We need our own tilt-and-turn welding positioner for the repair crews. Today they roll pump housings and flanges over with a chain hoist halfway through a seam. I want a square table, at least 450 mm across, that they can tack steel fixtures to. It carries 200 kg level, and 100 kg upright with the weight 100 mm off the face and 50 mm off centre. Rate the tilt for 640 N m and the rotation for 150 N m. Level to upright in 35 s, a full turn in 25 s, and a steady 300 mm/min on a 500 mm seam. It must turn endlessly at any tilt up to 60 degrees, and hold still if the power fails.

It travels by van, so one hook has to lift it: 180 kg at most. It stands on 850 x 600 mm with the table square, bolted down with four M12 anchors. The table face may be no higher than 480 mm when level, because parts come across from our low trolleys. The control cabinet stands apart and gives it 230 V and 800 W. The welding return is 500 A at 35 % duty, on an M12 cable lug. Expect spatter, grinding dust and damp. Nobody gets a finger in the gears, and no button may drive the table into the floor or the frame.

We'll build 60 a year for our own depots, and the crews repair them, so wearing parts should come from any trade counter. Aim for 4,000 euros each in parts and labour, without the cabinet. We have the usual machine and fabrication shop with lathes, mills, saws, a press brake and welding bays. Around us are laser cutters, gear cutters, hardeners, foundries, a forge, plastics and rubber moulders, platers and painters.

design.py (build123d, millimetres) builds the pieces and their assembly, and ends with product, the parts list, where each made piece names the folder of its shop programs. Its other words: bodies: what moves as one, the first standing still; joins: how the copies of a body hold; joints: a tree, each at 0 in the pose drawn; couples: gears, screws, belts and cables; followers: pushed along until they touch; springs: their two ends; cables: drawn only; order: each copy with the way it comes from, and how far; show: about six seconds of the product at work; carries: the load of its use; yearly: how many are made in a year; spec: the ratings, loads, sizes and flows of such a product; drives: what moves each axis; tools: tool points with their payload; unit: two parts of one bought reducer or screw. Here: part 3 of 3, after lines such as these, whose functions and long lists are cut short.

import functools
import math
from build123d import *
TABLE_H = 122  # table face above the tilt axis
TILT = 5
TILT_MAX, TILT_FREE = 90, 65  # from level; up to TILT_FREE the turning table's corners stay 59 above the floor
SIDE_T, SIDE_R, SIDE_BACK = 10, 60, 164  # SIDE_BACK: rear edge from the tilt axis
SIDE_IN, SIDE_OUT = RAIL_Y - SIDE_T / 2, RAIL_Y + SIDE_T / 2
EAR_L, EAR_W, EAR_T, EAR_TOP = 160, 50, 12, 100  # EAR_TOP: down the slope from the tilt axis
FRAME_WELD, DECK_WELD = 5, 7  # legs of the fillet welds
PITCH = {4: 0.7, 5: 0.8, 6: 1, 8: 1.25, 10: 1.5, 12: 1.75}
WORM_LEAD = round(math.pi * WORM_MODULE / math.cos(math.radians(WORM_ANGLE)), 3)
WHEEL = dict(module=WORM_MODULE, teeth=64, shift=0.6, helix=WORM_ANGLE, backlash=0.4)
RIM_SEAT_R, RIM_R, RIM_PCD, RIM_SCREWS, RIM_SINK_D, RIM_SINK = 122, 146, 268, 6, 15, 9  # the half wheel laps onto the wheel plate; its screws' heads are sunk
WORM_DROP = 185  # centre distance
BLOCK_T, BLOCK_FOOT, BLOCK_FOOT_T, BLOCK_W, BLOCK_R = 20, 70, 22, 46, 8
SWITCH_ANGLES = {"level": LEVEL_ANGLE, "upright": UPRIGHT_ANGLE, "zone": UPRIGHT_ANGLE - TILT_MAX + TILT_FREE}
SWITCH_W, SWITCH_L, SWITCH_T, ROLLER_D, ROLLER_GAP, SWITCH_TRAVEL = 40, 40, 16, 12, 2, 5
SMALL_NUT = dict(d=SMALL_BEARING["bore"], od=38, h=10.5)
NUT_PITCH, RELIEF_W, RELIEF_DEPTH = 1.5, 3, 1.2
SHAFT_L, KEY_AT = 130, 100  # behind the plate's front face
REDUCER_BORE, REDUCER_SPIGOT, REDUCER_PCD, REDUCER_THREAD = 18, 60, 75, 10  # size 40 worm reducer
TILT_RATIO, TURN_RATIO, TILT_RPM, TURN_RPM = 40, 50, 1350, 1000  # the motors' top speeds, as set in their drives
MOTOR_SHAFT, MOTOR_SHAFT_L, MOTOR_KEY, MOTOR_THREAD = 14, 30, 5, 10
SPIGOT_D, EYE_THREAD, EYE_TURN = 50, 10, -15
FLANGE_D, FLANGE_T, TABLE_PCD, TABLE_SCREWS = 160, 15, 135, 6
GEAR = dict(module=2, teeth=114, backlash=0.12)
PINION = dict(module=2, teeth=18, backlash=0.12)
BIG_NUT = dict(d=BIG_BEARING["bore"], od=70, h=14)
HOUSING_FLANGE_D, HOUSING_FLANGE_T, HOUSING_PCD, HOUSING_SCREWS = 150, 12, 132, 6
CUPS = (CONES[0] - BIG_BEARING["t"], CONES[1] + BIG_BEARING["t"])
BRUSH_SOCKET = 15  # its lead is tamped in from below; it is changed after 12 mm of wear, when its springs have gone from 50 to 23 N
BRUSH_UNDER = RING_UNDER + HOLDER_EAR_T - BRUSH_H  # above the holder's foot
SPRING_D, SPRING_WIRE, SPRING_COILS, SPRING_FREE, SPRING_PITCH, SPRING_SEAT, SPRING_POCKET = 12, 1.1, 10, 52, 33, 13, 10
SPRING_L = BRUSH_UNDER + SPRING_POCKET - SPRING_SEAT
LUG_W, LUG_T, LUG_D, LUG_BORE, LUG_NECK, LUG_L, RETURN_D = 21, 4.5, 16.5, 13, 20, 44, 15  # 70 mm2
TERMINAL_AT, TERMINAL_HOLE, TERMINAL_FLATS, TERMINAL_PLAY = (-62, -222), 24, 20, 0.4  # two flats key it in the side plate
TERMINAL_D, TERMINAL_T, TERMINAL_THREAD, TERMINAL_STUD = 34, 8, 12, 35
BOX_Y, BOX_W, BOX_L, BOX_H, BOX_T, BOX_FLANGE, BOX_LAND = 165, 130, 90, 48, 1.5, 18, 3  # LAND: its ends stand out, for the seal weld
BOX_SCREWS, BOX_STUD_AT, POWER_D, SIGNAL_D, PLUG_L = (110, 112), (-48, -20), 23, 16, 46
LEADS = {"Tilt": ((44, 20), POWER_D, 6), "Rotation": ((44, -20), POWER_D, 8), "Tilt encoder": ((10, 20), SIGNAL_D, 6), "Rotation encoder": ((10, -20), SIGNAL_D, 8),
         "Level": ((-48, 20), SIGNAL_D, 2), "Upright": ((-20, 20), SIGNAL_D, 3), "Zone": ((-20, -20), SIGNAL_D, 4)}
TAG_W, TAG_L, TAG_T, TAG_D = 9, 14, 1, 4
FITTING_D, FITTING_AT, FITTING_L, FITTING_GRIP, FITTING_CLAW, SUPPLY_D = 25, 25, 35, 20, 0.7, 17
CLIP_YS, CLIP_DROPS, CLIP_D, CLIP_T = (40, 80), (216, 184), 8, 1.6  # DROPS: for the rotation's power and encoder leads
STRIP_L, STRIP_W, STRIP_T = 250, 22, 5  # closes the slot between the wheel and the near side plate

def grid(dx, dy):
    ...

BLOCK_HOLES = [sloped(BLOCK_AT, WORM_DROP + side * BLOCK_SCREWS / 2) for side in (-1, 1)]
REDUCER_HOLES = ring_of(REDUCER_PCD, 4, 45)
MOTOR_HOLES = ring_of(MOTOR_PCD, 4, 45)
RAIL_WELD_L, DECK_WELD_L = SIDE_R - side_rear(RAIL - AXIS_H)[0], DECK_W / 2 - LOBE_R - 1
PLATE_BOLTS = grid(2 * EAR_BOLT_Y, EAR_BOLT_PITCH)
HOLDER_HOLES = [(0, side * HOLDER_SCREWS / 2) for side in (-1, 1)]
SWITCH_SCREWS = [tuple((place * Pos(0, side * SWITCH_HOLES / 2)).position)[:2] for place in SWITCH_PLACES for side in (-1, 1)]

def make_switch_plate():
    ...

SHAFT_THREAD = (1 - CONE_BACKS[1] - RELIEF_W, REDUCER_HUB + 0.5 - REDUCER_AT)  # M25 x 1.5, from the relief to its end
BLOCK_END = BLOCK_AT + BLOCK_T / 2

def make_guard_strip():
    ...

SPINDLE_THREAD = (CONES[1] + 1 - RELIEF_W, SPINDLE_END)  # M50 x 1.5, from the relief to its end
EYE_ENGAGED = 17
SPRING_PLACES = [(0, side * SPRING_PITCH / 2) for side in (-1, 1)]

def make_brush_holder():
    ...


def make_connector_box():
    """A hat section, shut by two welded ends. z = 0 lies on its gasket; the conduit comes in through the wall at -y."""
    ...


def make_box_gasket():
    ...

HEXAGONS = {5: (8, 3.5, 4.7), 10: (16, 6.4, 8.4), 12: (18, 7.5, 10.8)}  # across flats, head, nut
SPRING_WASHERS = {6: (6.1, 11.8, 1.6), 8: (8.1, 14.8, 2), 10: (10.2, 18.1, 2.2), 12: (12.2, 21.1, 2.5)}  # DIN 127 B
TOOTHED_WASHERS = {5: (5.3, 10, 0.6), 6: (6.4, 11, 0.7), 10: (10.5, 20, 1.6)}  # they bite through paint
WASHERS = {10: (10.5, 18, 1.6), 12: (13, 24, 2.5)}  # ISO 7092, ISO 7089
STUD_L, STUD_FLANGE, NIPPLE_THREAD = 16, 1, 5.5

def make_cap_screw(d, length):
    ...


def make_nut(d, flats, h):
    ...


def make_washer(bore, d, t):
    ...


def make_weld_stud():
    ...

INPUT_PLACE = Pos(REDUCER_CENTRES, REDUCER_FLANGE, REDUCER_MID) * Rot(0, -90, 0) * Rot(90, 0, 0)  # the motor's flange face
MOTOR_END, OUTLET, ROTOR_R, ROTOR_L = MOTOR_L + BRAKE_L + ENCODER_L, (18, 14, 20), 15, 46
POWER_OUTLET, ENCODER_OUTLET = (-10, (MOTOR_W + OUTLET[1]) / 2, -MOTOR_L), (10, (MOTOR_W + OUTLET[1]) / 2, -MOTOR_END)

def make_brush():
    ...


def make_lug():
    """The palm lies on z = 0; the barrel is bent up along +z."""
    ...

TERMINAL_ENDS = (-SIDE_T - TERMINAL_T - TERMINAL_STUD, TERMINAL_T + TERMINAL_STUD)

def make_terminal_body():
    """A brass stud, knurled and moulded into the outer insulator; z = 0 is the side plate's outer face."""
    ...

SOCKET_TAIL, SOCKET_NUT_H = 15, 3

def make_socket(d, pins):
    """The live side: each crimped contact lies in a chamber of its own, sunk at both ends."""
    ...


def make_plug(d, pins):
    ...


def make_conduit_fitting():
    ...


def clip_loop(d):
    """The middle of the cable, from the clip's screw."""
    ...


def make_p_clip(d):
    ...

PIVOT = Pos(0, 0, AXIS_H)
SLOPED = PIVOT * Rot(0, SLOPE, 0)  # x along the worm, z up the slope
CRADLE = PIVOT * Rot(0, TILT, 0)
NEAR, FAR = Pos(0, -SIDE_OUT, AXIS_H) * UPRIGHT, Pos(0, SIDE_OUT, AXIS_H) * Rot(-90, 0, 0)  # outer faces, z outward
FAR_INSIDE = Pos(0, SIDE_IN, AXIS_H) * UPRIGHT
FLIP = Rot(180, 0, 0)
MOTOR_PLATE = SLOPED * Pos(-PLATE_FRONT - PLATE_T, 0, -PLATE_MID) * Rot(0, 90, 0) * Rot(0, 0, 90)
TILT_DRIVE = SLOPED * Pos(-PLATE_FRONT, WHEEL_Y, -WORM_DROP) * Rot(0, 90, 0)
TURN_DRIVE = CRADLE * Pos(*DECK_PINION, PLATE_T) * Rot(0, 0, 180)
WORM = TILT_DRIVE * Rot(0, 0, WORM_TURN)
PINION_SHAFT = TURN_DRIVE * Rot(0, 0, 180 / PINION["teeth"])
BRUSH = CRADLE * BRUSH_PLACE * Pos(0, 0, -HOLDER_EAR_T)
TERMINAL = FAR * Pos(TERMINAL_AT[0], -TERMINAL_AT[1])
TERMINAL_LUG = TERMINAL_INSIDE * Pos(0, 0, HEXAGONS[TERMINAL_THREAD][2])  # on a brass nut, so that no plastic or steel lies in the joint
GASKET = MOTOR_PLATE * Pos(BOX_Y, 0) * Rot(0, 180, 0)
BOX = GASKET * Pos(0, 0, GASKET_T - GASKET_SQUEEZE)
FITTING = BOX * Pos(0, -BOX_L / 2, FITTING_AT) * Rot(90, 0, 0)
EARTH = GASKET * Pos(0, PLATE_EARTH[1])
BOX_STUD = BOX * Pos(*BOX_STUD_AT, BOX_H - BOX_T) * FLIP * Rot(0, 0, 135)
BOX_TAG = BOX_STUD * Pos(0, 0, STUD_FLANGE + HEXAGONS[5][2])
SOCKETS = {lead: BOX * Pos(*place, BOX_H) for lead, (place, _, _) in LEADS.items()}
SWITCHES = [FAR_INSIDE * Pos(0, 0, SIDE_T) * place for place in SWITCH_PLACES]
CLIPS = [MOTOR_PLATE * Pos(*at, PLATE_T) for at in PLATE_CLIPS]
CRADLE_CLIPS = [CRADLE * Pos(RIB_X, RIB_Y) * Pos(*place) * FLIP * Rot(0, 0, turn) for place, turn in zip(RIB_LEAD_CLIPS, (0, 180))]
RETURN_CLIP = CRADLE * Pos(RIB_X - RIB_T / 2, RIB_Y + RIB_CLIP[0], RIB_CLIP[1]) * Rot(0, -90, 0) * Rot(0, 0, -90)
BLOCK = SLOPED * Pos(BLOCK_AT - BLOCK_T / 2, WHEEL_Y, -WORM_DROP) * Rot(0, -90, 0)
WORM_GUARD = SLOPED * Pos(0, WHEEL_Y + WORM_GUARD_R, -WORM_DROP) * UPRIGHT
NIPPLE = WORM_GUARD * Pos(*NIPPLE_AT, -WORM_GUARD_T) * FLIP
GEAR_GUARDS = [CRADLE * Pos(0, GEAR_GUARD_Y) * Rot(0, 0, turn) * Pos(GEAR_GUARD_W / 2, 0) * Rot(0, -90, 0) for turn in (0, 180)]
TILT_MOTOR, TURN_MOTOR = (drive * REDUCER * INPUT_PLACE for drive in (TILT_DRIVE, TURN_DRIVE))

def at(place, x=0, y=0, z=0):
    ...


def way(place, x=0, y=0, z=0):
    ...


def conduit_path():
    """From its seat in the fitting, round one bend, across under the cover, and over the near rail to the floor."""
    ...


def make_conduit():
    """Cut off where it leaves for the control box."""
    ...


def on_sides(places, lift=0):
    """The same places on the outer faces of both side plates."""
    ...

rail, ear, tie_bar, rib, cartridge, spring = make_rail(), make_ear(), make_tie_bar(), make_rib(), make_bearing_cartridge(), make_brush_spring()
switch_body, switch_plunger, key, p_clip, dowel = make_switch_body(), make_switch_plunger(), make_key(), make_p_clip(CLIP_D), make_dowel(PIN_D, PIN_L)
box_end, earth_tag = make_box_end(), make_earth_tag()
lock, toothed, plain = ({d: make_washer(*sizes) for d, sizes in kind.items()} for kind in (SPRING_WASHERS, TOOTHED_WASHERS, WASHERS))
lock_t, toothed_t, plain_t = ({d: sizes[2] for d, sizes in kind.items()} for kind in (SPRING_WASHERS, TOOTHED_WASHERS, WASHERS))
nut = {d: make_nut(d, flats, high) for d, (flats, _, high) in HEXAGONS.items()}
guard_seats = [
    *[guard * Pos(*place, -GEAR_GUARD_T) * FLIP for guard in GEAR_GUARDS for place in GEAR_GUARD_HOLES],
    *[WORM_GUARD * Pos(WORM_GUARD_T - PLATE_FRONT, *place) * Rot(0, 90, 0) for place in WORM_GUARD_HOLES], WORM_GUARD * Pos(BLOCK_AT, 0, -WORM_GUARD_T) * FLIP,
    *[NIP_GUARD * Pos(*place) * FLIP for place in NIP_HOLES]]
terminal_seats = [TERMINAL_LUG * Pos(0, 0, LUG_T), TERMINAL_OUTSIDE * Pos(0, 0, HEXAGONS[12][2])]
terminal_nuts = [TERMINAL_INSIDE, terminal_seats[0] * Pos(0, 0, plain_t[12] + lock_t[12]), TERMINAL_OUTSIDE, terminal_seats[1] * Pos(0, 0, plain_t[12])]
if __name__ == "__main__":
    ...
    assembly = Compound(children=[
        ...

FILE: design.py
        SLOPED * Pos(BLOCK_END - 2 - STRIP_L / 2, STRIP_W / 2 - SIDE_IN, BLOCK_FOOT / 2 + 1 - WORM_DROP) * make_guard_strip(),  # Guard strip-1
        *[seat * make_cap_screw(5, 10) for seat in guard_seats],  # Guard screw

        BRUSH * make_brush_holder(),  # Brush holder-1
        *[BRUSH * Pos(*place) * FLIP * make_cap_screw(5, 16) for place in HOLDER_HOLES],  # Holder screw
        *[BRUSH * Pos(*place, SPRING_SEAT) * spring for place in SPRING_PLACES],  # Brush spring
        BRUSH * Pos(0, 0, BRUSH_UNDER) * make_brush(),  # Brush-1
        TERMINAL * make_terminal_body(),  # Work terminal-1
        FAR_INSIDE * Pos(*TERMINAL_AT) * make_washer(TERMINAL_THREAD + TERMINAL_PLAY, TERMINAL_D, TERMINAL_T),  # Terminal insulator-1
        TERMINAL_LUG * make_lug(),  # Terminal lug-1
        *[seat * plain[12] for seat in terminal_seats],  # Brass washer
        terminal_seats[0] * Pos(0, 0, plain_t[12]) * lock[12],  # Terminal washer-1
        *[seat * nut[12] for seat in terminal_nuts],  # Terminal nut

        FAR_INSIDE * make_switch_plate(),  # Switch plate-1
        *[place * lock[8] for place in on_sides(BLOCK_HOLES)[2:]],  # Switch plate washer
        *[place * make_cap_screw(8, 20) for place in on_sides(BLOCK_HOLES, lock_t[8])[2:]],  # Switch plate screw
        *[place * switch_body for place in SWITCHES],  # Limit switch
        *[place * switch_plunger for place in SWITCHES],  # Switch plunger
        *[FAR_INSIDE * Pos(*place, SIDE_T + SWITCH_T) * make_cap_screw(5, 25) for place in SWITCH_SCREWS],  # Switch screw
        BOX * make_connector_box(),  # Connector box-1
        *[BOX * Rot(0, 0, turn) * Pos(BOX_W / 2, 0) * Rot(0, 90, 0) * Rot(0, 0, 90) * box_end for turn in (0, 180)],  # Box end
        GASKET * make_box_gasket(),  # Box gasket-1
        *[BOX * Pos(*place, BOX_T) * make_cap_screw(5, 10) for place in grid(*BOX_SCREWS)],  # Box screw
        *[place * earth_tag for place in (EARTH, BOX_TAG)],  # Earth tag
        EARTH * Pos(0, 0, TAG_T) * toothed[5],  # Earth washer-1
        EARTH * Pos(0, 0, TAG_T + toothed_t[5]) * make_cap_screw(5, 10),  # Earth screw-1
        BOX_STUD * make_weld_stud(),  # Earth stud-1
        BOX_STUD * Pos(0, 0, STUD_FLANGE) * nut[5],  # Stud back nut-1
        BOX_TAG * Pos(0, 0, TAG_T) * toothed[5],  # Stud washer-1
        BOX_TAG * Pos(0, 0, TAG_T + toothed_t[5]) * nut[5],  # Stud nut-1
        SOCKETS["Tilt"] * make_socket(*LEADS["Tilt"][1:]),  # Tilt socket-1
        SOCKETS["Tilt"] * make_plug(*LEADS["Tilt"][1:]),  # Tilt plug-1
        SOCKETS["Rotation"] * make_socket(*LEADS["Rotation"][1:]),  # Rotation socket-1
        SOCKETS["Rotation"] * make_plug(*LEADS["Rotation"][1:]),  # Rotation plug-1
        SOCKETS["Tilt encoder"] * make_socket(*LEADS["Tilt encoder"][1:]),  # Tilt encoder socket-1
        SOCKETS["Tilt encoder"] * make_plug(*LEADS["Tilt encoder"][1:]),  # Tilt encoder plug-1
        SOCKETS["Rotation encoder"] * make_socket(*LEADS["Rotation encoder"][1:]),  # Rotation encoder socket-1
        SOCKETS["Rotation encoder"] * make_plug(*LEADS["Rotation encoder"][1:]),  # Rotation encoder plug-1
        SOCKETS["Level"] * make_socket(*LEADS["Level"][1:]),  # Level socket-1
        SOCKETS["Level"] * make_plug(*LEADS["Level"][1:]),  # Level plug-1
        SOCKETS["Upright"] * make_socket(*LEADS["Upright"][1:]),  # Upright socket-1
        SOCKETS["Upright"] * make_plug(*LEADS["Upright"][1:]),  # Upright plug-1
        SOCKETS["Zone"] * make_socket(*LEADS["Zone"][1:]),  # Zone socket-1
        SOCKETS["Zone"] * make_plug(*LEADS["Zone"][1:]),  # Zone plug-1
        *[SOCKETS[lead] * Pos(0, 0, -BOX_T) * FLIP * make_nut(d, d + 4, SOCKET_NUT_H) for lead, (_, d, _) in LEADS.items() if d == POWER_D],  # Socket nut
        *[SOCKETS[lead] * Pos(0, 0, -BOX_T) * FLIP * make_nut(d, d + 3, SOCKET_NUT_H) for lead, (_, d, _) in LEADS.items() if d == SIGNAL_D],  # Signal socket nut
        FITTING * make_conduit_fitting(),  # Conduit fitting-1
        FITTING * Pos(0, 0, -BOX_T) * FLIP * make_nut(FITTING_D, 30, 3.5),  # Fitting nut-1
        Pos(0, 0, 0) * make_conduit(),  # Conduit-1
        *[place * p_clip for place in (*CLIPS, *CRADLE_CLIPS)],  # Cable clip
        RETURN_CLIP * make_p_clip(RETURN_D),  # Return clip-1
        *[place * Pos(0, 0, CLIP_T) * make_cap_screw(5, 10) for place in (*CLIPS, RETURN_CLIP, *CRADLE_CLIPS)],  # Clip screw
    ])


# ================================================================ product
BLUE = "#0a8cf0 paint"
S235, C45 = "mild steel S235", "steel C45"


def made(folder, material, finish, *threads, **more):
    return {"folder": folder, "material": material, "finish": finish, **({"threads": list(threads)} if threads else {}), **more}


def bought(name, material, finish, grams, *threads, **more):
    return {"bought": name, "material": material, "finish": finish, "grams": grams, **({"threads": list(threads)} if threads else {}), **more}


def screw(name, finish="blackened steel"):
    return {"bought": name, "finish": finish}


def steel_grams(*rounds):
    """Of round pieces, each as (diameter, length); a hole has a negative length."""
    return round(sum(math.pi * d * d / 4 * length for d, length in rounds) * 0.00785, 1)


def washer_of(unit, sizes):
    bore, d, t = sizes
    return bought(unit, "spring steel" if sizes not in WASHERS.values() else "steel", "zinc steel", steel_grams((d, t), (bore, -t)))


def captive(name, d, length, finish="blackened steel", head="socket cap screw", **washers):
    """A screw whose thread is rolled after its washers are on, so that they stay with it; each washer as (piece, sizes)."""
    unit = f"{head} M{d} x {length}, 8.8, with captive {' and '.join(washers)} washer, DIN 6900"
    grams = steel_grams((0.9 * d, length), (1.5 * d, d))
    return {name: bought(unit, "steel 8.8", finish, grams, thread(True, d, PITCH[d], 0, -length)), **{piece: washer_of(unit, sizes) for piece, sizes in washers.values()}}


def captive_nut(name, washer, d, finish):
    flats, _, high = HEXAGONS[d]
    unit = f"hexagon nut M{d}, class 8, with captive toothed washer"
    return {name: bought(unit, "steel", finish, steel_grams((1.05 * flats, high), (d, -high)), thread(False, d, PITCH[d], 0, high)), washer: washer_of(unit, TOOTHED_WASHERS[d])}


def weld(leg, length):
    """The filler metal of a seam; it is laid in place as the frame is welded."""
    return bought(f"MAG filler wire G3Si1, laid as a fillet bead of {leg} mm", "mild steel", BLUE, round(0.00785 * leg * leg / 2 * length))


def thread(male, d, pitch, z0, z1, x=0, y=0):
    return {"male": male, "d": d, "pitch": pitch, "from": [x, y, z0], "to": [x, y, z1]}


def copies(name, *numbers):
    return [f"{name}-{n}" for n in numbers]


def span(name, first, last):
    return copies(name, *range(first, last + 1))


def put(names, place=None, x=0, y=0, z=0, travel=60, **more):
    """One step; the copies come from the direction (x, y, z) of that place."""
    step = {"put": [names] if isinstance(names, str) else names, **more}
    return step if place is None else {**step, "from": way(place, x, y, z), "travel": travel}


def put_captive(names, numbers, *where, **how):
    """Each screw or nut goes on as one with its washers."""
    return [put([f"{name}-{n}" for name in names], *where, **how) for n in numbers]


def on(body, place, point, direction):
    return [body, at(place, *point), way(place, *direction)]


def drive_unit(axis, ratio):
    reducer = f"worm reducer size 40, {ratio} to 1, hollow shaft 18, for a 60 mm servo flange"
    motor_threads = [{**thread(False, 5, PITCH[5], 0, 0), "from": at(INPUT_PLACE, *p), "to": at(INPUT_PLACE, *p, MOTOR_THREAD)} for p in MOTOR_HOLES]
    return {
        f"{axis} reducer case": bought(reducer, "aluminium", "#8f9aa3 paint", 1350, *[thread(False, 6, PITCH[6], 0, -REDUCER_THREAD, *p) for p in REDUCER_HOLES], *motor_threads),
        f"{axis} reducer output": bought(reducer, "bronze wheel on a steel hub", "steel", 720),
        f"{axis} reducer input": bought(reducer, "case-hardening steel 16MnCr5", "steel", 230),
        f"{axis} motor housing": bought(MOTOR_NAME, "aluminium", "black paint", 1000),
        f"{axis} motor rotor": bought(MOTOR_NAME, C45, "steel", 250),
        f"{axis} motor brake": bought(MOTOR_NAME, "steel", "black paint", 350),
        f"{axis} motor encoder": bought(MOTOR_NAME, "aluminium", "black paint", 100)}


def connector(lead):
    _, d, pins = LEADS[lead]
    rating, grams = ("630 V, 9 A", 55) if d == POWER_D else ("60 V, 5 A", 16)
    return {
        f"{lead} socket": bought(f"keyed round panel socket M{d} x 1, {pins} shrouded crimp contacts, {rating}, IP67", "zinc, nickel-plated", "chrome", grams,
                                 thread(True, d, 1, 0, -SOCKET_TAIL), thread(True, d, 1, 2, 10)),
        f"{lead} plug": bought(f"keyed round cable plug M{d} x 1, {pins} pins, {rating}, IP67", "zinc, nickel-plated", "chrome", grams + 10, thread(False, d, 1, 4, 10))}


def cartridge_steps(n, drive, shaft):
    """Bearings, seal, shaft, nut and key of cartridge n."""
    front, back = 2 * n - 1, 2 * n
    return [
        put(f"Bearing cartridge-{n}"),
        put([f"Cartridge cup-{front}", f"Cartridge cone-{front}"], drive, z=1),
        put(f"Cartridge seal-{n}", drive, z=1),
        put(shaft, drive, z=1, travel=SHAFT_L + 10),
        put([f"Cartridge cup-{back}", f"Cartridge cone-{back}"], drive, z=-1, travel=SHAFT_L),
        put(f"Cartridge nut-{n}", drive, z=-1, travel=SHAFT_L),
        put(f"Key-{n}", (WORM, PINION_SHAFT)[n - 1], x=1, travel=20)]


def post_steps(n, drive):
    return [put(span("Reducer post", 2 * n - 1, 2 * n), drive, z=-1), put(span("Post screw", 2 * n - 1, 2 * n), drive, z=1)]


def gearmotor_group(axis, n, drive, motor):
    return {"group": f"{axis.lower()} gearmotor", "steps": [
        put([f"{axis} reducer {part}-1" for part in ("case", "output", "input")]),
        put(f"Reducer flange-{n}", drive, z=1), put(span("Reducer bolt", 4 * n - 3, 4 * n), drive, z=1),
        put([f"{axis} motor {part}-1" for part in ("housing", "rotor", "brake", "encoder")], motor, z=-1),
        put(span("Motor bolt", 4 * n - 3, 4 * n), motor, z=-1, travel=MOTOR_END + 20)]}


def gearmotor_steps(axis, n, drive):
    """Gearmotor n slides onto its keyed shaft and the cartridge's end, and two screws hold it on the posts."""
    return [put(f"@{axis.lower()} gearmotor", drive, z=-1, travel=90), put(span("Mount screw", 2 * n - 1, 2 * n), drive, z=-1, travel=100)]


def pivot_steps(n, side):
    """Flange, bush and screws of pivot n."""
    return [
        {"group": f"pivot {n}", "steps": [put(f"Pivot flange-{n}"), put(f"Pivot bush-{n}", side, z=1)]},
        put(f"@pivot {n}", side, z=1),
        *put_captive(("Flange screw", "Spring washer M6"), range(4 * n - 3, 4 * n + 1), side, z=1)]


MOTOR_NAME = "AC servo motor, 60 mm flange, 0.4 kW, 1.27 N m, 230 V 2.8 A, with spring-applied brake 1.3 N m 24 V, absolute encoder and thermal protector, IP65"
SMALL_BEARING_NAME, BIG_BEARING_NAME = "taper roller bearing 32005, 25 x 47 x 15", "taper roller bearing 30210, 50 x 90 x 21.75"
SWITCH_NAME = "sealed limit switch with roller plunger, two contacts and moulded lead, 5 A 250 V, IP67"
TERMINAL_NAME = "insulated feed-through terminal M12, keyed by two flats, 500 A"
TABLE_FIXINGS, TIE_FIXINGS = ("Table screw", "Table washer", "Ring washer"), ("Tie screw", "Spring washer M10")
WORLD = Pos(0, 0, 0)
TILT_TOTAL, TURN_TOTAL = TILT_RATIO * WHEEL["teeth"], TURN_RATIO * GEAR["teeth"] / PINION["teeth"]
CONDUIT_RUN = conduit_path()
PLUG_END = PLUG_L - 4

UNDER_PLATE = EAR_TOP + EAR_L + 12  # leads pass between the motor plate and the rear tie bar
SWITCH_OUTLET = (SWITCH_L - 2, 0, SWITCH_T / 2)
LEAD_D, SWITCH_LEAD_D = CLIP_D - 0.5, 5


def plugged(name, d, *points):
    """A spatter-proof lead, from its plug on."""
    return {"d": d, "finish": "black rubber", "through": [on("base", SOCKETS[name], (0, 0, PLUG_END), (0, 0, 1)), *points]}


def via(along, y, down, direction):
    return on("base", SLOPED, (along, y, -down), direction)


def into_motor(body, motor, outlet):
    return on(body, motor, outlet, (0, 0, 1))


def through_clips(clips, cradle_clip):
    """Along the motor plate, then in one free bow to the front rib."""
    return [*[on("base", clip, clip_loop(CLIP_D), (-1, 0, 0)) for clip in reversed(clips)], ["cradle", at(cradle_clip, *clip_loop(CLIP_D)), way(CRADLE, x=1)]]


product = {
    "name": "Welding positioner, 200 kg",
    "yearly": 60,
    "pieces": {
        "Rail": made("rail", S235, BLUE),
        "Near side plate": made("near_side_plate", S235, BLUE),
        "Far side plate": made("far_side_plate", S235, BLUE),
        "Ear": made("ear", S235, BLUE),
        "Stop pin": made("stop_pin", S235, BLUE),
        "Tie bar": made("tie_bar", S235, BLUE),
        "Motor plate": made("motor_plate", S235, BLUE),
        "Cover": made("cover", "steel DC01", BLUE),
        "Pivot flange": made("pivot_flange", C45, BLUE),
        "Pivot washer": made("pivot_washer", S235, BLUE),
        "Near trunnion": made("near_trunnion", C45, "steel"),
        "Far trunnion": made("far_trunnion", C45, "steel"),
        "Wheel plate": made("wheel_plate", S235, BLUE),
        "Half wheel": made("half_wheel", C45, "oiled steel"),
        "Cheek": made("cheek", S235, BLUE),
        "Deck": made("deck", S235, BLUE),
        "Rib": made("rib", S235, BLUE),
        "Worm": made("worm", "alloy steel 42CrMo4", "steel"),
        "Drive shaft": made("drive_shaft", C45, "steel", thread(True, SMALL_NUT["d"], NUT_PITCH, *SHAFT_THREAD)),
        "Pinion shaft": made("pinion_shaft", C45, "steel", thread(True, SMALL_NUT["d"], NUT_PITCH, *SHAFT_THREAD)),
        "Worm block": made("worm_block", S235, BLUE),
        "Bearing cartridge": made("bearing_cartridge", C45, "blackened steel"),
        "Reducer flange": made("reducer_flange", S235, BLUE),
        "Reducer post": made("reducer_post", S235, "blackened steel"),
        "Spindle housing": made("spindle_housing", "structural steel S355", BLUE),
        "Spindle": made("spindle", C45, "#4a4638 oiled steel", thread(True, BIG_NUT["d"], NUT_PITCH, *SPINDLE_THREAD)),
        "Table gear": made("table_gear", C45, "oiled steel"),  # bare, as it carries the welding current
        "Collector ring": made("collector_ring", "copper", "copper"),
        "Table": made("table", S235, "#30290f oiled steel"),
        "Brush holder": made("brush_holder", "phenolic laminate", "#7a4a22 plastic"),
        "Brush spring": made("brush_spring", "spring steel", "steel"),
        "Switch plate": made("switch_plate", S235, BLUE),
        "Connector box": made("connector_box", "steel DC01", BLUE),
        "Box end": made("box_end", "steel DC01", BLUE),
        "Box gasket": made("box_gasket", "rubber EPDM", "black rubber"),
        "Gear guard": made("gear_guard", "steel DC01", BLUE),
        "Worm guard": made("worm_guard", "steel DC01", BLUE),
        "Nip guard": made("nip_guard", S235, BLUE),
        "Guard strip": made("guard_strip", S235, BLUE),

        "Rail weld": weld(FRAME_WELD, RAIL_WELD_L), "Ear weld": weld(FRAME_WELD, EAR_L), "Deck weld": weld(DECK_WELD, DECK_WELD_L),
        **drive_unit("Tilt", TILT_RATIO), **drive_unit("Rotation", TURN_RATIO),
        "Cartridge cup": bought(SMALL_BEARING_NAME, "bearing steel 100Cr6", "ground steel", 36),
        "Cartridge cone": bought(SMALL_BEARING_NAME, "bearing steel 100Cr6", "ground steel", 74),
        "Spindle cup": bought(BIG_BEARING_NAME, "bearing steel 100Cr6", "ground steel", 178),
        "Spindle cone": bought(BIG_BEARING_NAME, "bearing steel 100Cr6", "ground steel", 362),
        "Cartridge seal": bought("rotary shaft seal 30 x 47 x 7, type A, nbr", "rubber", "black rubber", 16),
        "Spindle seal": bought("rotary shaft seal 70 x 90 x 10, type A, nbr", "rubber", "black rubber", 52),
        "End cap": bought("bore end cap VK 90 x 10, nbr on steel", "rubber", "black rubber", 70),
        "Cartridge nut": bought("self-locking shaft nut GUK M25 x 1.5, with nylon ring", "steel", "zinc steel", 45, thread(False, SMALL_NUT["d"], NUT_PITCH, 0, SMALL_NUT["h"])),
        "Spindle nut": bought("self-locking shaft nut GUK M50 x 1.5, with nylon ring", "steel", "zinc steel", 185, thread(False, BIG_NUT["d"], NUT_PITCH, 0, BIG_NUT["h"])),
        "Pivot bush": bought("flanged sintered bush 30 x 38 x 30, flange 46 x 4", "sintered bronze SINT-A50, oil-soaked", "bronze, brass-coloured", 99),
        "Worm bush": bought("flanged sintered bush 20 x 26 x 20, flange 32 x 3", "sintered bronze SINT-A50, oil-soaked", "bronze, brass-coloured", 34),
        "Key": bought("parallel key DIN6885 A 6 x 6 x 32, steel C45", C45, "bright steel", 8.7),
        "Cross pin": bought("slotted spring pin ISO 8752 8 x 40, heavy duty, 42.76 kN", "spring steel", "oiled spring steel", 8.903),
        "Eye bolt": bought("eye bolt DIN580 M10, 230 kg, steel C15E, zinc-plated", "forged steel C15E", "#a59c66 zinc steel", 100, thread(True, EYE_THREAD, PITCH[EYE_THREAD], -EYE_ENGAGED, 0)),

        "Grease nipple": bought("grease nipple M6, DIN 71412 A, straight", "zinc steel", "zinc steel", 3.1, thread(True, 6, PITCH[6], -NIPPLE_THREAD, 0)),
        "Access plug": bought("rubber push-in plug for a 20 mm hole, head 24", "rubber NBR", "black rubber", 3),

        "Brush": bought("copper-graphite earthing brush 20 x 50 x 35, 500 A, with a tamped-in flexible lead of 70 mm2", "copper-graphite", "#6b4636 paint", 150),
        "Terminal lug": bought("tubular cable lug 70 mm2, M12, 90 degrees", "copper", "tin", 42),
        "Work terminal": bought(TERMINAL_NAME, "brass stud in phenolic", "brass", 100, thread(True, TERMINAL_THREAD, PITCH[TERMINAL_THREAD], TERMINAL_T, TERMINAL_ENDS[1]),
                                thread(True, TERMINAL_THREAD, PITCH[TERMINAL_THREAD], 2 - SIDE_T - TERMINAL_T, TERMINAL_ENDS[0])),
        "Terminal insulator": bought("phenolic insulating washer 12.4 x 34 x 8", "bakelite", "black plastic", 9),
        "Terminal washer": washer_of("spring lock washer M12, DIN 127 B, 12.2 x 21.1 x 2.5", SPRING_WASHERS[12]),
        "Limit switch": bought(SWITCH_NAME, "zinc", "#d8b020 paint", 140),
        "Switch plunger": bought(SWITCH_NAME, "stainless steel 304", "stainless steel", 14),
        **{name: piece for lead in LEADS for name, piece in connector(lead).items()},
        "Socket nut": bought("hex lock nut M23x1, 27 across flats, 3 high", "brass", "chrome", 5, thread(False, POWER_D, 1, 0, SOCKET_NUT_H)),
        "Signal socket nut": bought("hex lock nut M16x1, 19 across flats, 3 high", "brass", "chrome", 3, thread(False, SIGNAL_D, 1, 0, SOCKET_NUT_H)),
        "Conduit fitting": bought("sealed conduit fitting M25 x 1.5 with cable strain relief, IP66, for corrugated conduit AD 28.5", "PA6", "black plastic", 20, thread(True, FITTING_D, NUT_PITCH, 0, -10)),
        "Fitting nut": bought("hex lock nut M25x1.5, 30 across flats, 3.5 high", "brass", "chrome", 8, thread(False, FITTING_D, NUT_PITCH, 0, 3.5)),
        "Conduit": bought("corrugated conduit AD 28.5, polyamide hose", "PA6", "black plastic", 80, flexible=True),
        "Cable clip": bought("screw-on clip for an 8 mm cable, rubber on steel", "steel", "black rubber", 6),
        "Return clip": bought("screw-on clip for a 15 mm cable, rubber on steel", "steel", "black rubber", 9),
        "Earth tag": bought("crimp tag for a 2.5 mm2 earth wire, hole 5.3", "copper", "tin", 1),
        "Earth stud": bought("weld stud M5 x 16, ISO 13918 PT, steel 4.8, copper plated", "steel", "copper", 2.6, thread(True, 5, PITCH[5], STUD_FLANGE, STUD_L)),

        # Screws and nuts without a washer go in with medium thread locker, but for the eye bolt and the terminal's nuts, which carry current.
        **captive("Tie screw", 10, 30, spring=("Spring washer M10", SPRING_WASHERS[10])),
        **captive("Pivot screw", 10, 25, spring=("Pivot lock washer", SPRING_WASHERS[10])),
        **captive("Table screw", 10, 55, spring=("Table washer", SPRING_WASHERS[10]), plain=("Ring washer", WASHERS[10])),
        **captive("Block screw", 8, 25, spring=("Spring washer M8", SPRING_WASHERS[8])),
        **captive("Switch plate screw", 8, 20, spring=("Switch plate washer", SPRING_WASHERS[8])),
        **captive("Flange screw", 6, 16, spring=("Spring washer M6", SPRING_WASHERS[6])),
        **captive("Cover screw", 6, 12, toothed=("Cover washer", TOOTHED_WASHERS[6])),
        **captive("Earth screw", 5, 10, "zinc steel", toothed=("Earth washer", TOOTHED_WASHERS[5])),
        **captive("Plate bolt", 10, 45, head="hexagon bolt", toothed=("Bolt washer", TOOTHED_WASHERS[10])),
        **captive_nut("Plate nut", "Plate washer", 10, "blackened steel"), **captive_nut("Stud nut", "Stud washer", 5, "zinc steel"),
        "Rim screw": screw("ISO4762 M8x25"), "Housing screw": screw("ISO4762 M8x25"), "Post screw": screw("ISO4762 M8x25"), "Mount screw": screw("ISO4762 M8x20"),
        "Gear screw": screw("ISO4762 M6x35"), "Cartridge screw": screw("ISO4762 M6x20"), "Reducer bolt": screw("ISO4762 M6x16"),
        "Holder screw": screw("ISO4762 M5x16"), "Switch screw": screw("ISO4762 M5x25"), "Motor bolt": screw("ISO4762 M5x16"),
        "Box screw": screw("ISO4762 M5x10"), "Clip screw": screw("ISO4762 M5x10"), "Guard screw": screw("ISO4762 M5x10"), "Nipple nut": screw("CLINCH M6", "zinc steel"),
        "Terminal nut": screw("ISO4032 M12", "brass"), "Brass washer": screw("ISO7089 M12", "brass"), "Stud back nut": screw("ISO4032 M5", "zinc steel"),
        "Table dowel": screw("ISO2338 8x40", "steel"), "Frame dowel": screw("ISO2338 6x16", "steel"),
    },
    # Bearing rollers go with their cone, and the brush, which slides up in its holder as it wears, with the cradle
    "bodies": {
        "base": ["Rail-1"],
        "cradle": [
            *[f"{name}-1" for name in (
                "Deck", "Wheel plate", "Half wheel", "Cheek", "Near trunnion", "Far trunnion", "Spindle housing", "Spindle seal", "End cap", "Rotation reducer case",
                "Rotation motor housing", "Rotation motor brake", "Rotation motor encoder", "Brush holder", "Brush", "Return clip", "Access plug")],
            *span("Cable clip", 5, 6), *span("Clip screw", 5, 7),
            *[copy for name in ("Rib", "Pivot washer", "Pivot screw", "Pivot lock washer", "Spindle cup", "Holder screw", "Brush spring", "Gear guard") for copy in span(name, 1, 2)],
            *span("Housing screw", 1, HOUSING_SCREWS), *span("Deck weld", 1, 4), *span("Rim screw", 1, RIM_SCREWS), *span("Guard screw", 1, 4), "Bearing cartridge-2", "Cartridge seal-2", "Reducer flange-2",
            *[copy for name in ("Cartridge cup", "Reducer post", "Post screw", "Mount screw") for copy in span(name, 3, 4)],
            *[copy for name in ("Cartridge screw", "Reducer bolt", "Motor bolt") for copy in span(name, 5, 8)]],
        "table": ["Table-1", "Spindle-1", "Spindle nut-1", "Table gear-1", *span("Collector ring", 1, 2), "Table dowel-1", "Eye bolt-1", *span("Spindle cone", 1, 2), *span("Gear screw", 1, 2),
                  *[copy for name in TABLE_FIXINGS for copy in span(name, 1, TABLE_SCREWS)]],
        "worm": ["Worm-1", "Drive shaft-1", "Cross pin-1", "Cartridge nut-1", "Key-1", "Tilt reducer output-1", *span("Cartridge cone", 1, 2)],
        "pinion": ["Pinion shaft-1", "Cartridge nut-2", "Key-2", "Rotation reducer output-1", *span("Cartridge cone", 3, 4)],
        "tilt rotor": ["Tilt motor rotor-1", "Tilt reducer input-1"],
        "rotation rotor": ["Rotation motor rotor-1", "Rotation reducer input-1"],
        **{f"{end} plunger": [f"Switch plunger-{n}"] for n, end in enumerate(SWITCH_ANGLES, 1)},
    },
    "joins": [
        # MAG fillet welds; a TIG seam shuts the box all round. Beads out of sight are not drawn
        ["Near side plate-1", "Rail-1", "weld"], ["Far side plate-1", "Rail-2", "weld"], ["Ear-1", "Near side plate-1", "weld"], ["Ear-2", "Far side plate-1", "weld"],
        ["Stop pin-1", "Far side plate-1", "weld"], ["Guard strip-1", "Near side plate-1", "weld"], ["Deck-1", "Wheel plate-1", "weld"], ["Deck-1", "Cheek-1", "weld"],
        *[[rib, other, "weld"] for rib in span("Rib", 1, 2) for other in ("Deck-1", "Wheel plate-1", "Cheek-1")],
        *[[f"Rail weld-{n}", piece, "weld"] for n in range(1, 5) for piece in (("Rail-1", "Near side plate-1") if n < 3 else ("Rail-2", "Far side plate-1"))],
        *[[f"Ear weld-{n}", piece, "weld"] for n, side in ((1, "Near"), (2, "Far")) for piece in (f"Ear-{n}", f"{side} side plate-1")],
        *[[f"Deck weld-{n}", piece, "weld"] for n in range(1, 5) for piece in ("Deck-1", "Wheel plate-1" if n < 3 else "Cheek-1")],
        *[[piece, "Connector box-1", "weld"] for piece in ("Box end-1", "Box end-2", "Earth stud-1")],
        *[[f"Frame dowel-{2 * k + n}", frame, "press"] for k, frame in enumerate(("Near side plate-1", "Ear-1", "Far side plate-1")) for n in (1, 2)],
        ["Access plug-1", "Deck-1", "press"], ["Nipple nut-1", "Worm guard-1", "press"],
        ["Near trunnion-1", "Wheel plate-1", "press"], ["Far trunnion-1", "Cheek-1", "press"],
        *[[f"Pivot bush-{n}", f"Pivot flange-{n}", "press"] for n in (1, 2)], ["Worm bush-1", "Worm block-1", "press"],
        *[[f"Cartridge cup-{n}", f"Bearing cartridge-{(n + 1) // 2}", "press"] for n in range(1, 5)],
        *[[f"Cartridge cone-{n}", "Drive shaft-1" if n < 3 else "Pinion shaft-1", "press"] for n in range(1, 5)],
        *[[f"Cartridge seal-{n}", f"Bearing cartridge-{n}", "press"] for n in (1, 2)],
        *[[f"Spindle cup-{n}", "Spindle housing-1", "press"] for n in (1, 2)], *[[f"Spindle cone-{n}", "Spindle-1", "press"] for n in (1, 2)],
        ["Spindle seal-1", "Spindle housing-1", "press"], ["End cap-1", "Spindle housing-1", "press"],
        ["Cross pin-1", "Worm-1", "press"], ["Cross pin-1", "Drive shaft-1", "press"], ["Table dowel-1", "Table-1", "press"],
        ["Conduit-1", "Conduit fitting-1", "snap"],
    ],
    "joints": [
        {"name": "tilt", "type": "hinge", "on": "base", "moves": "cradle", "at": at(PIVOT), "axis": [0, 1, 0], "range": [-TILT, TILT_MAX - TILT]},
        # Endless up to TILT_FREE. Further forward the zone switch holds it braked, and the tilt goes there only with the table square, its edge 35 above the rails.
        {"name": "rotation", "type": "hinge", "on": "cradle", "moves": "table", "at": at(CRADLE, z=CUPS[0]), "axis": way(CRADLE, z=1)},
        {"name": "worm", "type": "hinge", "on": "base", "moves": "worm", "at": at(TILT_DRIVE), "axis": way(TILT_DRIVE, z=1)},
        {"name": "pinion", "type": "hinge", "on": "cradle", "moves": "pinion", "at": at(TURN_DRIVE), "axis": way(TURN_DRIVE, z=1)},
        {"name": "tilt rotor", "type": "hinge", "on": "base", "moves": "tilt rotor", "at": at(TILT_MOTOR), "axis": way(TILT_MOTOR, z=1)},
        {"name": "rotation rotor", "type": "hinge", "on": "cradle", "moves": "rotation rotor", "at": at(TURN_MOTOR), "axis": way(TURN_MOTOR, z=1)},
        *[{"name": f"{end} switch", "type": "slide", "on": "base", "moves": f"{end} plunger", "at": at(place, -SWITCH_T, 0, SWITCH_T / 2), "axis": way(place, x=1), "range": [0, SWITCH_TRAVEL]}
          for end, place in zip(SWITCH_ANGLES, SWITCHES)],
    ],
    "couples": [
        {"follows": "worm", "drive": "tilt", "ratio": WHEEL["teeth"], "between": ["Worm-1", "Half wheel-1"]},
        {"follows": "tilt rotor", "drive": "worm", "ratio": TILT_RATIO, "between": ["Tilt reducer input-1", "Tilt reducer output-1"], "unit": True},
        {"follows": "pinion", "drive": "rotation", "ratio": -GEAR["teeth"] / PINION["teeth"], "between": ["Pinion shaft-1", "Table gear-1"]},
        {"follows": "rotation rotor", "drive": "pinion", "ratio": TURN_RATIO, "between": ["Rotation reducer input-1", "Rotation reducer output-1"], "unit": True},
    ],
    # The tilt drive stops at its range's ends by its encoder; the end switches open 0.75 degrees further on, and the stop pin meets its groove's ends at 1.7.
    "followers": [{"joint": f"{end} switch", "between": [f"Switch plunger-{n}", "Cheek-1"], "toward": -1} for n, end in enumerate(SWITCH_ANGLES, 1)],
    # Tilt: 1.27 N m x 40 x 0.64 x 64 x 0.45, and 140 % of it at the drive's torque limit.
    # Rotation: 1.27 N m x 50 x 0.42 x 6.33 x 0.95 at a creep. The drive gives no more than those 1.27 N m, which at speed (0.62) make the reducer's rated 39 N m.
    # A seam of 500 diameter at 300 mm/min takes 60 rpm of the motor, which holds its full torque down to a standstill.
    "drives": [
        {"joint": "tilt", "by": ["Tilt motor housing-1", "Tilt motor rotor-1"], "rated": 900, "peak": 1300, "speed": round(6 * TILT_RPM / TILT_TOTAL, 1), "brake": True},
        {"joint": "rotation", "by": ["Rotation motor housing-1", "Rotation motor rotor-1"], "rated": 160, "peak": 235, "speed": round(6 * TURN_RPM / TURN_TOTAL, 1), "brake": True},
    ],
    "tools": [{"on": "Table-1", "at": at(CRADLE, z=TABLE_H), "payload_kg": 200}],
    "carries": [{"on": ["Table-1"], "newtons": 1962}],
    "springs": [{"copy": f"Brush spring-{n + 1}", "from": ["cradle", at(BRUSH, *place, SPRING_SEAT)], "to": ["cradle", at(BRUSH, *place, SPRING_SEAT + SPRING_L)]}
                for n, place in enumerate(SPRING_PLACES)],
    # The control box stands apart, with the main switch, a 6 A breaker, the 24 V 2 A supply, two servo drives and the contactor ahead of them.
    # One hybrid cable with screened pairs brings its rails and the earth through the conduit to the sealed box; a lead is drawn as one line for all its cores
    #   tilt drive, 230 V three-phase, 2.8 A (limited to 3.9 A) -> 6-pin M23 socket -> tilt motor
    #   rotation drive, 230 V three-phase, limited to 2.8 A -> 8-pin M23 socket -> rotation motor
    #   each drive's brake output, 24 V, 0.3 A -> two contacts of its M23 socket, in chambers of their own -> that motor's brake, which closes without power
    #   each drive's encoder port, 5 V, 0.15 A -> 6-pin and 8-pin M16 sockets -> absolute multi-turn encoders (both angles are known at power-on),
    #     which also report the windings' thermal protectors
    #   tilt drive's limit inputs, 24 V, 10 mA -> 2-pin and 3-pin sockets -> level and upright switches, normally closed, each blocking its own direction
    #   interlock, 24 V, 10 mA -> 4-pin socket -> zone switch, whose two normally closed contacts are open from 65.75 degrees of tilt on:
    #     the first lies in the rotation drive's enable, so the table stops and its brake closes;
    #     the second lies in the tilt's forward input, and only the rotation drive's "square" output (within 0.3 degrees of a quarter turn) bridges it
    #   protective earth -> earth screw on a bare spot of the motor plate, the box's stud, and both M23 sockets; the ears' bare faces and toothed washers bond frames and cover
    #   the tilt runs only while its button is held; the pendant's emergency stop drops the contactor ahead of both drives, and both brakes close
    #   welding return, 500 A at 35 % duty: table -> spindle flange -> gear -> collector ring -> brush -> its 70 mm2 lead -> lug on a brass nut -> insulated work terminal
    "cables": [
        {"d": SUPPLY_D, "finish": "grey rubber", "through": [["base", list(CONDUIT_RUN @ (1 - k / 24)), list(-(CONDUIT_RUN % (1 - k / 24)))] for k in range(25)]
         + [on("base", FITTING, (0, 0, -12), (0, 0, -1))]},
        *[{"d": 3, "finish": "grey rubber", "through": [on("base", FITTING, (x / 9, y / 4, -10), (x, -y - 20 - abs(x) / 3, -y - 40)), on("base", SOCKETS[name], (0, 0, -SOCKET_TAIL), (0, 0, 1))]}
          for name, ((x, y), _, _) in LEADS.items()],
        {"d": 2.5, "finish": "green plastic", "through": [on("base", FITTING, (-4, 0, -10), (0, -0.5, -1)), on("base", EARTH, (0, 2 - TAG_L, TAG_D / 2), (0, 1, 0))]},
        {"d": 2.5, "finish": "green plastic", "through": [on("base", FITTING, (-7, 2, -11), (-1, 0.2, 0)), on("base", BOX_TAG, (0, 2 - TAG_L, TAG_D / 2), (0, 1, 0))]},
        plugged("Tilt", LEAD_D, via(-315, 90, 168, (0, -1, -0.3)), via(-288, 28, 188, (0.1, -1, 0)), into_motor("base", TILT_MOTOR, POWER_OUTLET)),
        plugged("Tilt encoder", LEAD_D, via(-318, 123, 181, (0.2, -1, -0.4)), via(-275, 75, 188, (0.4, -1, 0)), into_motor("base", TILT_MOTOR, ENCODER_OUTLET)),
        # Both rotation leads are torsion cable; between motor plate and rib the power lead hangs free for 420, the encoder's for 400
        plugged("Rotation", LEAD_D, via(-319, 121, 236, (0, 0, -1)), via(-283, 121, UNDER_PLATE, (1, 0, 0)), via(-188, 128, UNDER_PLATE, (1, 0.1, 0)),
             via(-161, 118, 245, (0, -0.7, 1)), *through_clips(CLIPS[:2], CRADLE_CLIPS[0]),
             on("cradle", CRADLE, (138, -110, -74), (0, 0.5, -1)), on("cradle", CRADLE, (95, -80, -110), (-1, 0.4, 0)), into_motor("cradle", TURN_MOTOR, POWER_OUTLET)),
        plugged("Rotation encoder", LEAD_D, via(-319, 145, 236, (0, -0.2, -1)), via(-283, 138, UNDER_PLATE, (1, 0, 0)), via(-188, 142, UNDER_PLATE, (1, 0, 0)),
             via(-156, 135, 238, (0, -0.3, 1)), *through_clips(CLIPS[2:], CRADLE_CLIPS[1]),
             on("cradle", CRADLE, (132, -98, -69), (0, 0.3, -1)), on("cradle", CRADLE, (100, -93, -97), (-1, 0, 0)),
             on("cradle", CRADLE, (25, -96, -77), (-1, 0, 0.1)), into_motor("cradle", TURN_MOTOR, ENCODER_OUTLET)),
        plugged("Level", SWITCH_LEAD_D, via(-325, 213, 215, (0, 0, -1)), via(-270, 210, UNDER_PLATE, (1, 0, 0)), via(-180, 208, UNDER_PLATE, (1, 0, 0)),
             via(-140, 202, 225, (0, 0, 1)), on("base", SWITCHES[0], SWITCH_OUTLET, (-1, 0, 0))),
        plugged("Upright", SWITCH_LEAD_D, via(-325, 195, 215, (0, 0, -1)), via(-270, 199, UNDER_PLATE, (1, 0, 0)), via(-160, 198, UNDER_PLATE, (1, 0, 0)),
             via(-70, 195, 270, (1, 0, 0.1)), on("base", SWITCHES[1], SWITCH_OUTLET, (-1, 0, 0))),
        plugged("Zone", SWITCH_LEAD_D, via(-315, 187, 236, (0, 0, -1)), via(-270, 190, UNDER_PLATE, (1, 0, 0)), via(-160, 189, UNDER_PLATE, (1, 0, 0)),
             on("base", PIVOT, (-130, 190, -240), (1, 0, -0.2)), on("base", PIVOT, (-50, 198, -246), (1, 0.1, 0)), on("base", SWITCHES[2], SWITCH_OUTLET, (-1, 0, 0))),
        {"d": RETURN_D, "finish": "black rubber", "through": [
            on("cradle", BRUSH, (0, 0, BRUSH_UNDER + BRUSH_SOCKET - 1), (0, 0, -1)), on("cradle", BRUSH, (0, 0, 2), (0, 0, -1)), on("cradle", CRADLE, (49, -72, -57), (1, 0.6, 0.1)),
            on("cradle", RETURN_CLIP, clip_loop(RETURN_D), (-1, 0, 0)),
            on("cradle", CRADLE, (89, 50, -61), (0.33, 0.72, -0.6)), on("base", TERMINAL_LUG, (LUG_NECK + LUG_D / 4, 0, LUG_L - LUG_NECK + 3), (0, 0, -1))]},
    ],
    "order": [  # both frames and the cradle are machined and painted between welding and the next step
        {"group": "far frame", "steps": [
            put("Rail-2"), put("Far side plate-1", WORLD, z=1), put("Ear-2", SLOPED, x=-1), put("Stop pin-1", FAR, z=-1),
            put("Rail weld-3", WORLD, y=1), put("Rail weld-4", WORLD, y=-1), put("Ear weld-2", WORLD, y=1), put(span("Frame dowel", 5, 6), FAR, z=-1)]},
        {"group": "worm block", "steps": [put("Worm block-1"), put("Worm bush-1", BLOCK, z=1), put("Nip guard-1", BLOCK, z=-1), put(span("Guard screw", 8, 9), BLOCK, z=-1)]},
        {"group": "near frame", "steps": [
            put("Rail-1"), put("Near side plate-1", WORLD, z=1), put("Ear-1", SLOPED, x=-1), put("Guard strip-1", NEAR, z=-1),
            put("Rail weld-1", WORLD, y=1), put("Rail weld-2", WORLD, y=-1), put("Ear weld-1", WORLD, y=-1),
            put(span("Frame dowel", 1, 2), NEAR, z=-1), put(span("Frame dowel", 3, 4), SLOPED, x=-1),
            put("@worm block", NEAR, z=-1), *put_captive(("Block screw", "Spring washer M8"), (1, 2), NEAR, z=1)]},
        {"group": "table", "steps": [
            put("Table-1"), put("Table dowel-1", CRADLE, z=-1), put("Spindle-1", CRADLE, z=-1), put("Table gear-1", CRADLE, z=-1, travel=130),
            *[put(half, CRADLE, z=-1, travel=130) for half in span("Collector ring", 1, 2)], *put_captive(TABLE_FIXINGS, range(1, TABLE_SCREWS + 1), CRADLE, z=-1, travel=80), put(span("Gear screw", 1, 2), CRADLE, z=-1)]},
        {"group": "pinion cartridge", "steps": cartridge_steps(2, TURN_DRIVE, "Pinion shaft-1")},
        {"group": "worm cartridge", "steps": [*cartridge_steps(1, TILT_DRIVE, "Drive shaft-1"), put("Worm-1", WORM, z=1), put("Cross pin-1", WORM, x=1)]},
        gearmotor_group("Tilt", 1, TILT_DRIVE, TILT_MOTOR), gearmotor_group("Rotation", 2, TURN_DRIVE, TURN_MOTOR),
        {"group": "brush", "steps": [put("Brush holder-1"), put(span("Brush spring", 1, 2), BRUSH, z=1), put("Brush-1", BRUSH, z=1)]},
        {"group": "cradle", "steps": [
            put("Deck-1"), put("Wheel plate-1", CRADLE, y=-1), put("Cheek-1", CRADLE, y=1), put(span("Rib", 1, 2), CRADLE, z=-1, travel=180), put(span("Deck weld", 1, 4), CRADLE, z=1),
            put("Near trunnion-1", CRADLE, y=-1), put("Far trunnion-1", CRADLE, y=1),
            put("Half wheel-1", CRADLE, y=-1), put(span("Rim screw", 1, RIM_SCREWS), CRADLE, y=-1), put("Return clip-1", RETURN_CLIP, z=1), put("Clip screw-5", RETURN_CLIP, z=1),
            put("Spindle housing-1", CRADLE, z=1), put(span("Housing screw", 1, HOUSING_SCREWS), CRADLE, z=1), put("Access plug-1", CRADLE, z=-1),
            put(["Spindle cup-1", "Spindle cone-1"], CRADLE, z=1), put("Spindle seal-1", CRADLE, z=1),
            put("@pinion cartridge", CRADLE, z=-1, travel=260), put(span("Cartridge screw", 5, 8), CRADLE, z=-1, travel=SHAFT_L), *post_steps(2, TURN_DRIVE),
            put("@table", CRADLE, z=1, travel=130),
            put(["Spindle cup-2", "Spindle cone-2"], CRADLE, z=-1), put("Spindle nut-1", CRADLE, z=-1), put("End cap-1", CRADLE, z=-1),
            *gearmotor_steps("Rotation", 2, TURN_DRIVE), put(span("Cable clip", 5, 6), CRADLE, z=-1), put(span("Clip screw", 6, 7), CRADLE, z=-1),
            *[put(names, guard, z=-1, travel=260) for n, guard in enumerate(GEAR_GUARDS, 1) for names in (f"Gear guard-{n}", span("Guard screw", 2 * n - 1, 2 * n))],
            put("@brush", CRADLE, z=-1, travel=180), put(span("Holder screw", 1, 2), CRADLE, z=-1)]},
        {"group": "worm guard", "steps": [put("Worm guard-1"), put("Nipple nut-1", NIPPLE, z=1), put("Grease nipple-1", NIPPLE, z=1)]},
        {"group": "motor plate", "steps": [put("Motor plate-1"), *post_steps(1, TILT_DRIVE)]},
        {"group": "harness", "steps": [
            put("Connector box-1"), put("Earth stud-1", BOX, z=-1), put("Box end-1", BOX, x=1), put("Box end-2", BOX, x=-1),
            put("Stud back nut-1", BOX, z=-1), put("Earth tag-2", BOX, z=-1), put(["Stud nut-1", "Stud washer-1"], BOX, z=-1),
            put("Conduit fitting-1", FITTING, z=1), put("Fitting nut-1", path=[way(FITTING, z=-12), way(BOX, z=-60)]),
            put([f"{lead} socket-1" for lead in LEADS], BOX, z=1), put([*span("Socket nut", 1, 2), *span("Signal socket nut", 1, 5)], BOX, z=-1), put("Conduit-1", FITTING, z=1)]},

        put("@far frame"),
        put("Switch plate-1", FAR, z=-1), *put_captive(("Switch plate screw", "Switch plate washer"), (1, 2), FAR, z=1),
        *[put([f"Limit switch-{n}", f"Switch plunger-{n}"], FAR, z=-1) for n in (1, 2, 3)], put(span("Switch screw", 1, 6), FAR, z=-1),
        put("Work terminal-1", FAR, z=1),
        *[put(copy, FAR, z=-1) for copy in ("Terminal insulator-1", "Terminal nut-1", "Terminal lug-1", "Brass washer-1", "Terminal washer-1", "Terminal nut-2")],
        *[put(copy, FAR, z=1) for copy in ("Terminal nut-3", "Brass washer-2", "Terminal nut-4")],
        put(span("Tie bar", 1, 3), FAR, z=-1), *put_captive(TIE_FIXINGS, (4, 5, 6), FAR, z=1),
        *pivot_steps(2, FAR),
        put("@cradle", NEAR, z=1, travel=520),
        put("@near frame", NEAR, z=1, travel=80), *put_captive(TIE_FIXINGS, (1, 2, 3), NEAR, z=1),
        *pivot_steps(1, NEAR),
        *[put(names, side, z=1) for n, side in ((1, NEAR), (2, FAR)) for names in (f"Pivot washer-{n}", [f"Pivot screw-{n}", f"Pivot lock washer-{n}"])],
        put("@worm guard", path=[way(WORLD, y=14), way(SLOPED, x=-300)]), put("Guard screw-7", WORM_GUARD, z=-1),
        put("@motor plate", SLOPED, x=-1), *put_captive(("Plate bolt", "Bolt washer"), range(1, 5), SLOPED, x=-1),
        *[put([f"Plate nut-{n}", f"Plate washer-{n}"], path=[way(MOTOR_PLATE, z=22), way(MOTOR_PLATE, math.copysign(60, x))]) for n, (x, y) in enumerate(PLATE_BOLTS, 1)],
        put(span("Guard screw", 5, 6), SLOPED, x=1, travel=30),
        put("@worm cartridge", WORM, z=-1, travel=300, lead=WORM_LEAD, at=at(WORM)),  # only the shaft turns as the worm screws into mesh
        put(span("Cartridge screw", 1, 4), TILT_DRIVE, z=-1, travel=SHAFT_L), *gearmotor_steps("Tilt", 1, TILT_DRIVE),
        put(span("Cable clip", 1, 4), SLOPED, x=1, travel=30), put(span("Clip screw", 1, 4), SLOPED, x=1, travel=30),
        put("Earth tag-1", BOX, z=1), put(["Earth screw-1", "Earth washer-1"], BOX, z=1),
        put("Box gasket-1", BOX, z=1), put("@harness", BOX, z=1), put(span("Box screw", 1, 4), BOX, z=1),
        put([f"{lead} plug-1" for lead in LEADS], BOX, z=1),
        put("Cover-1", SLOPED, x=-1, travel=200),
        *[step for numbers, side in (((1, 2), NEAR), ((3, 4), FAR)) for step in put_captive(("Cover screw", "Cover washer"), numbers, side, z=1)],
        put("Eye bolt-1", CRADLE, z=1),
    ],
    "show": [
        {"move": {"tilt": -TILT}, "seconds": 0.4},
        {"move": {"tilt": 45 - TILT}, "seconds": 1.1}, {"move": {"rotation": 360}, "seconds": 3, "steady": True},
        {"move": {"tilt": TILT_MAX - TILT}, "seconds": 1}, {"move": {"tilt": 0}, "seconds": 1.4},
    ],
    "spec": {
        "grams": 152000,
        "volts": 230, "watts": 800,
        "loads": [{"on": "Table-1", "newtons": 1962, "way": [0, 0, -1]}, {"joint": "tilt", "newton_metres": 640}, {"joint": "rotation", "newton_metres": 150}],
    },
}
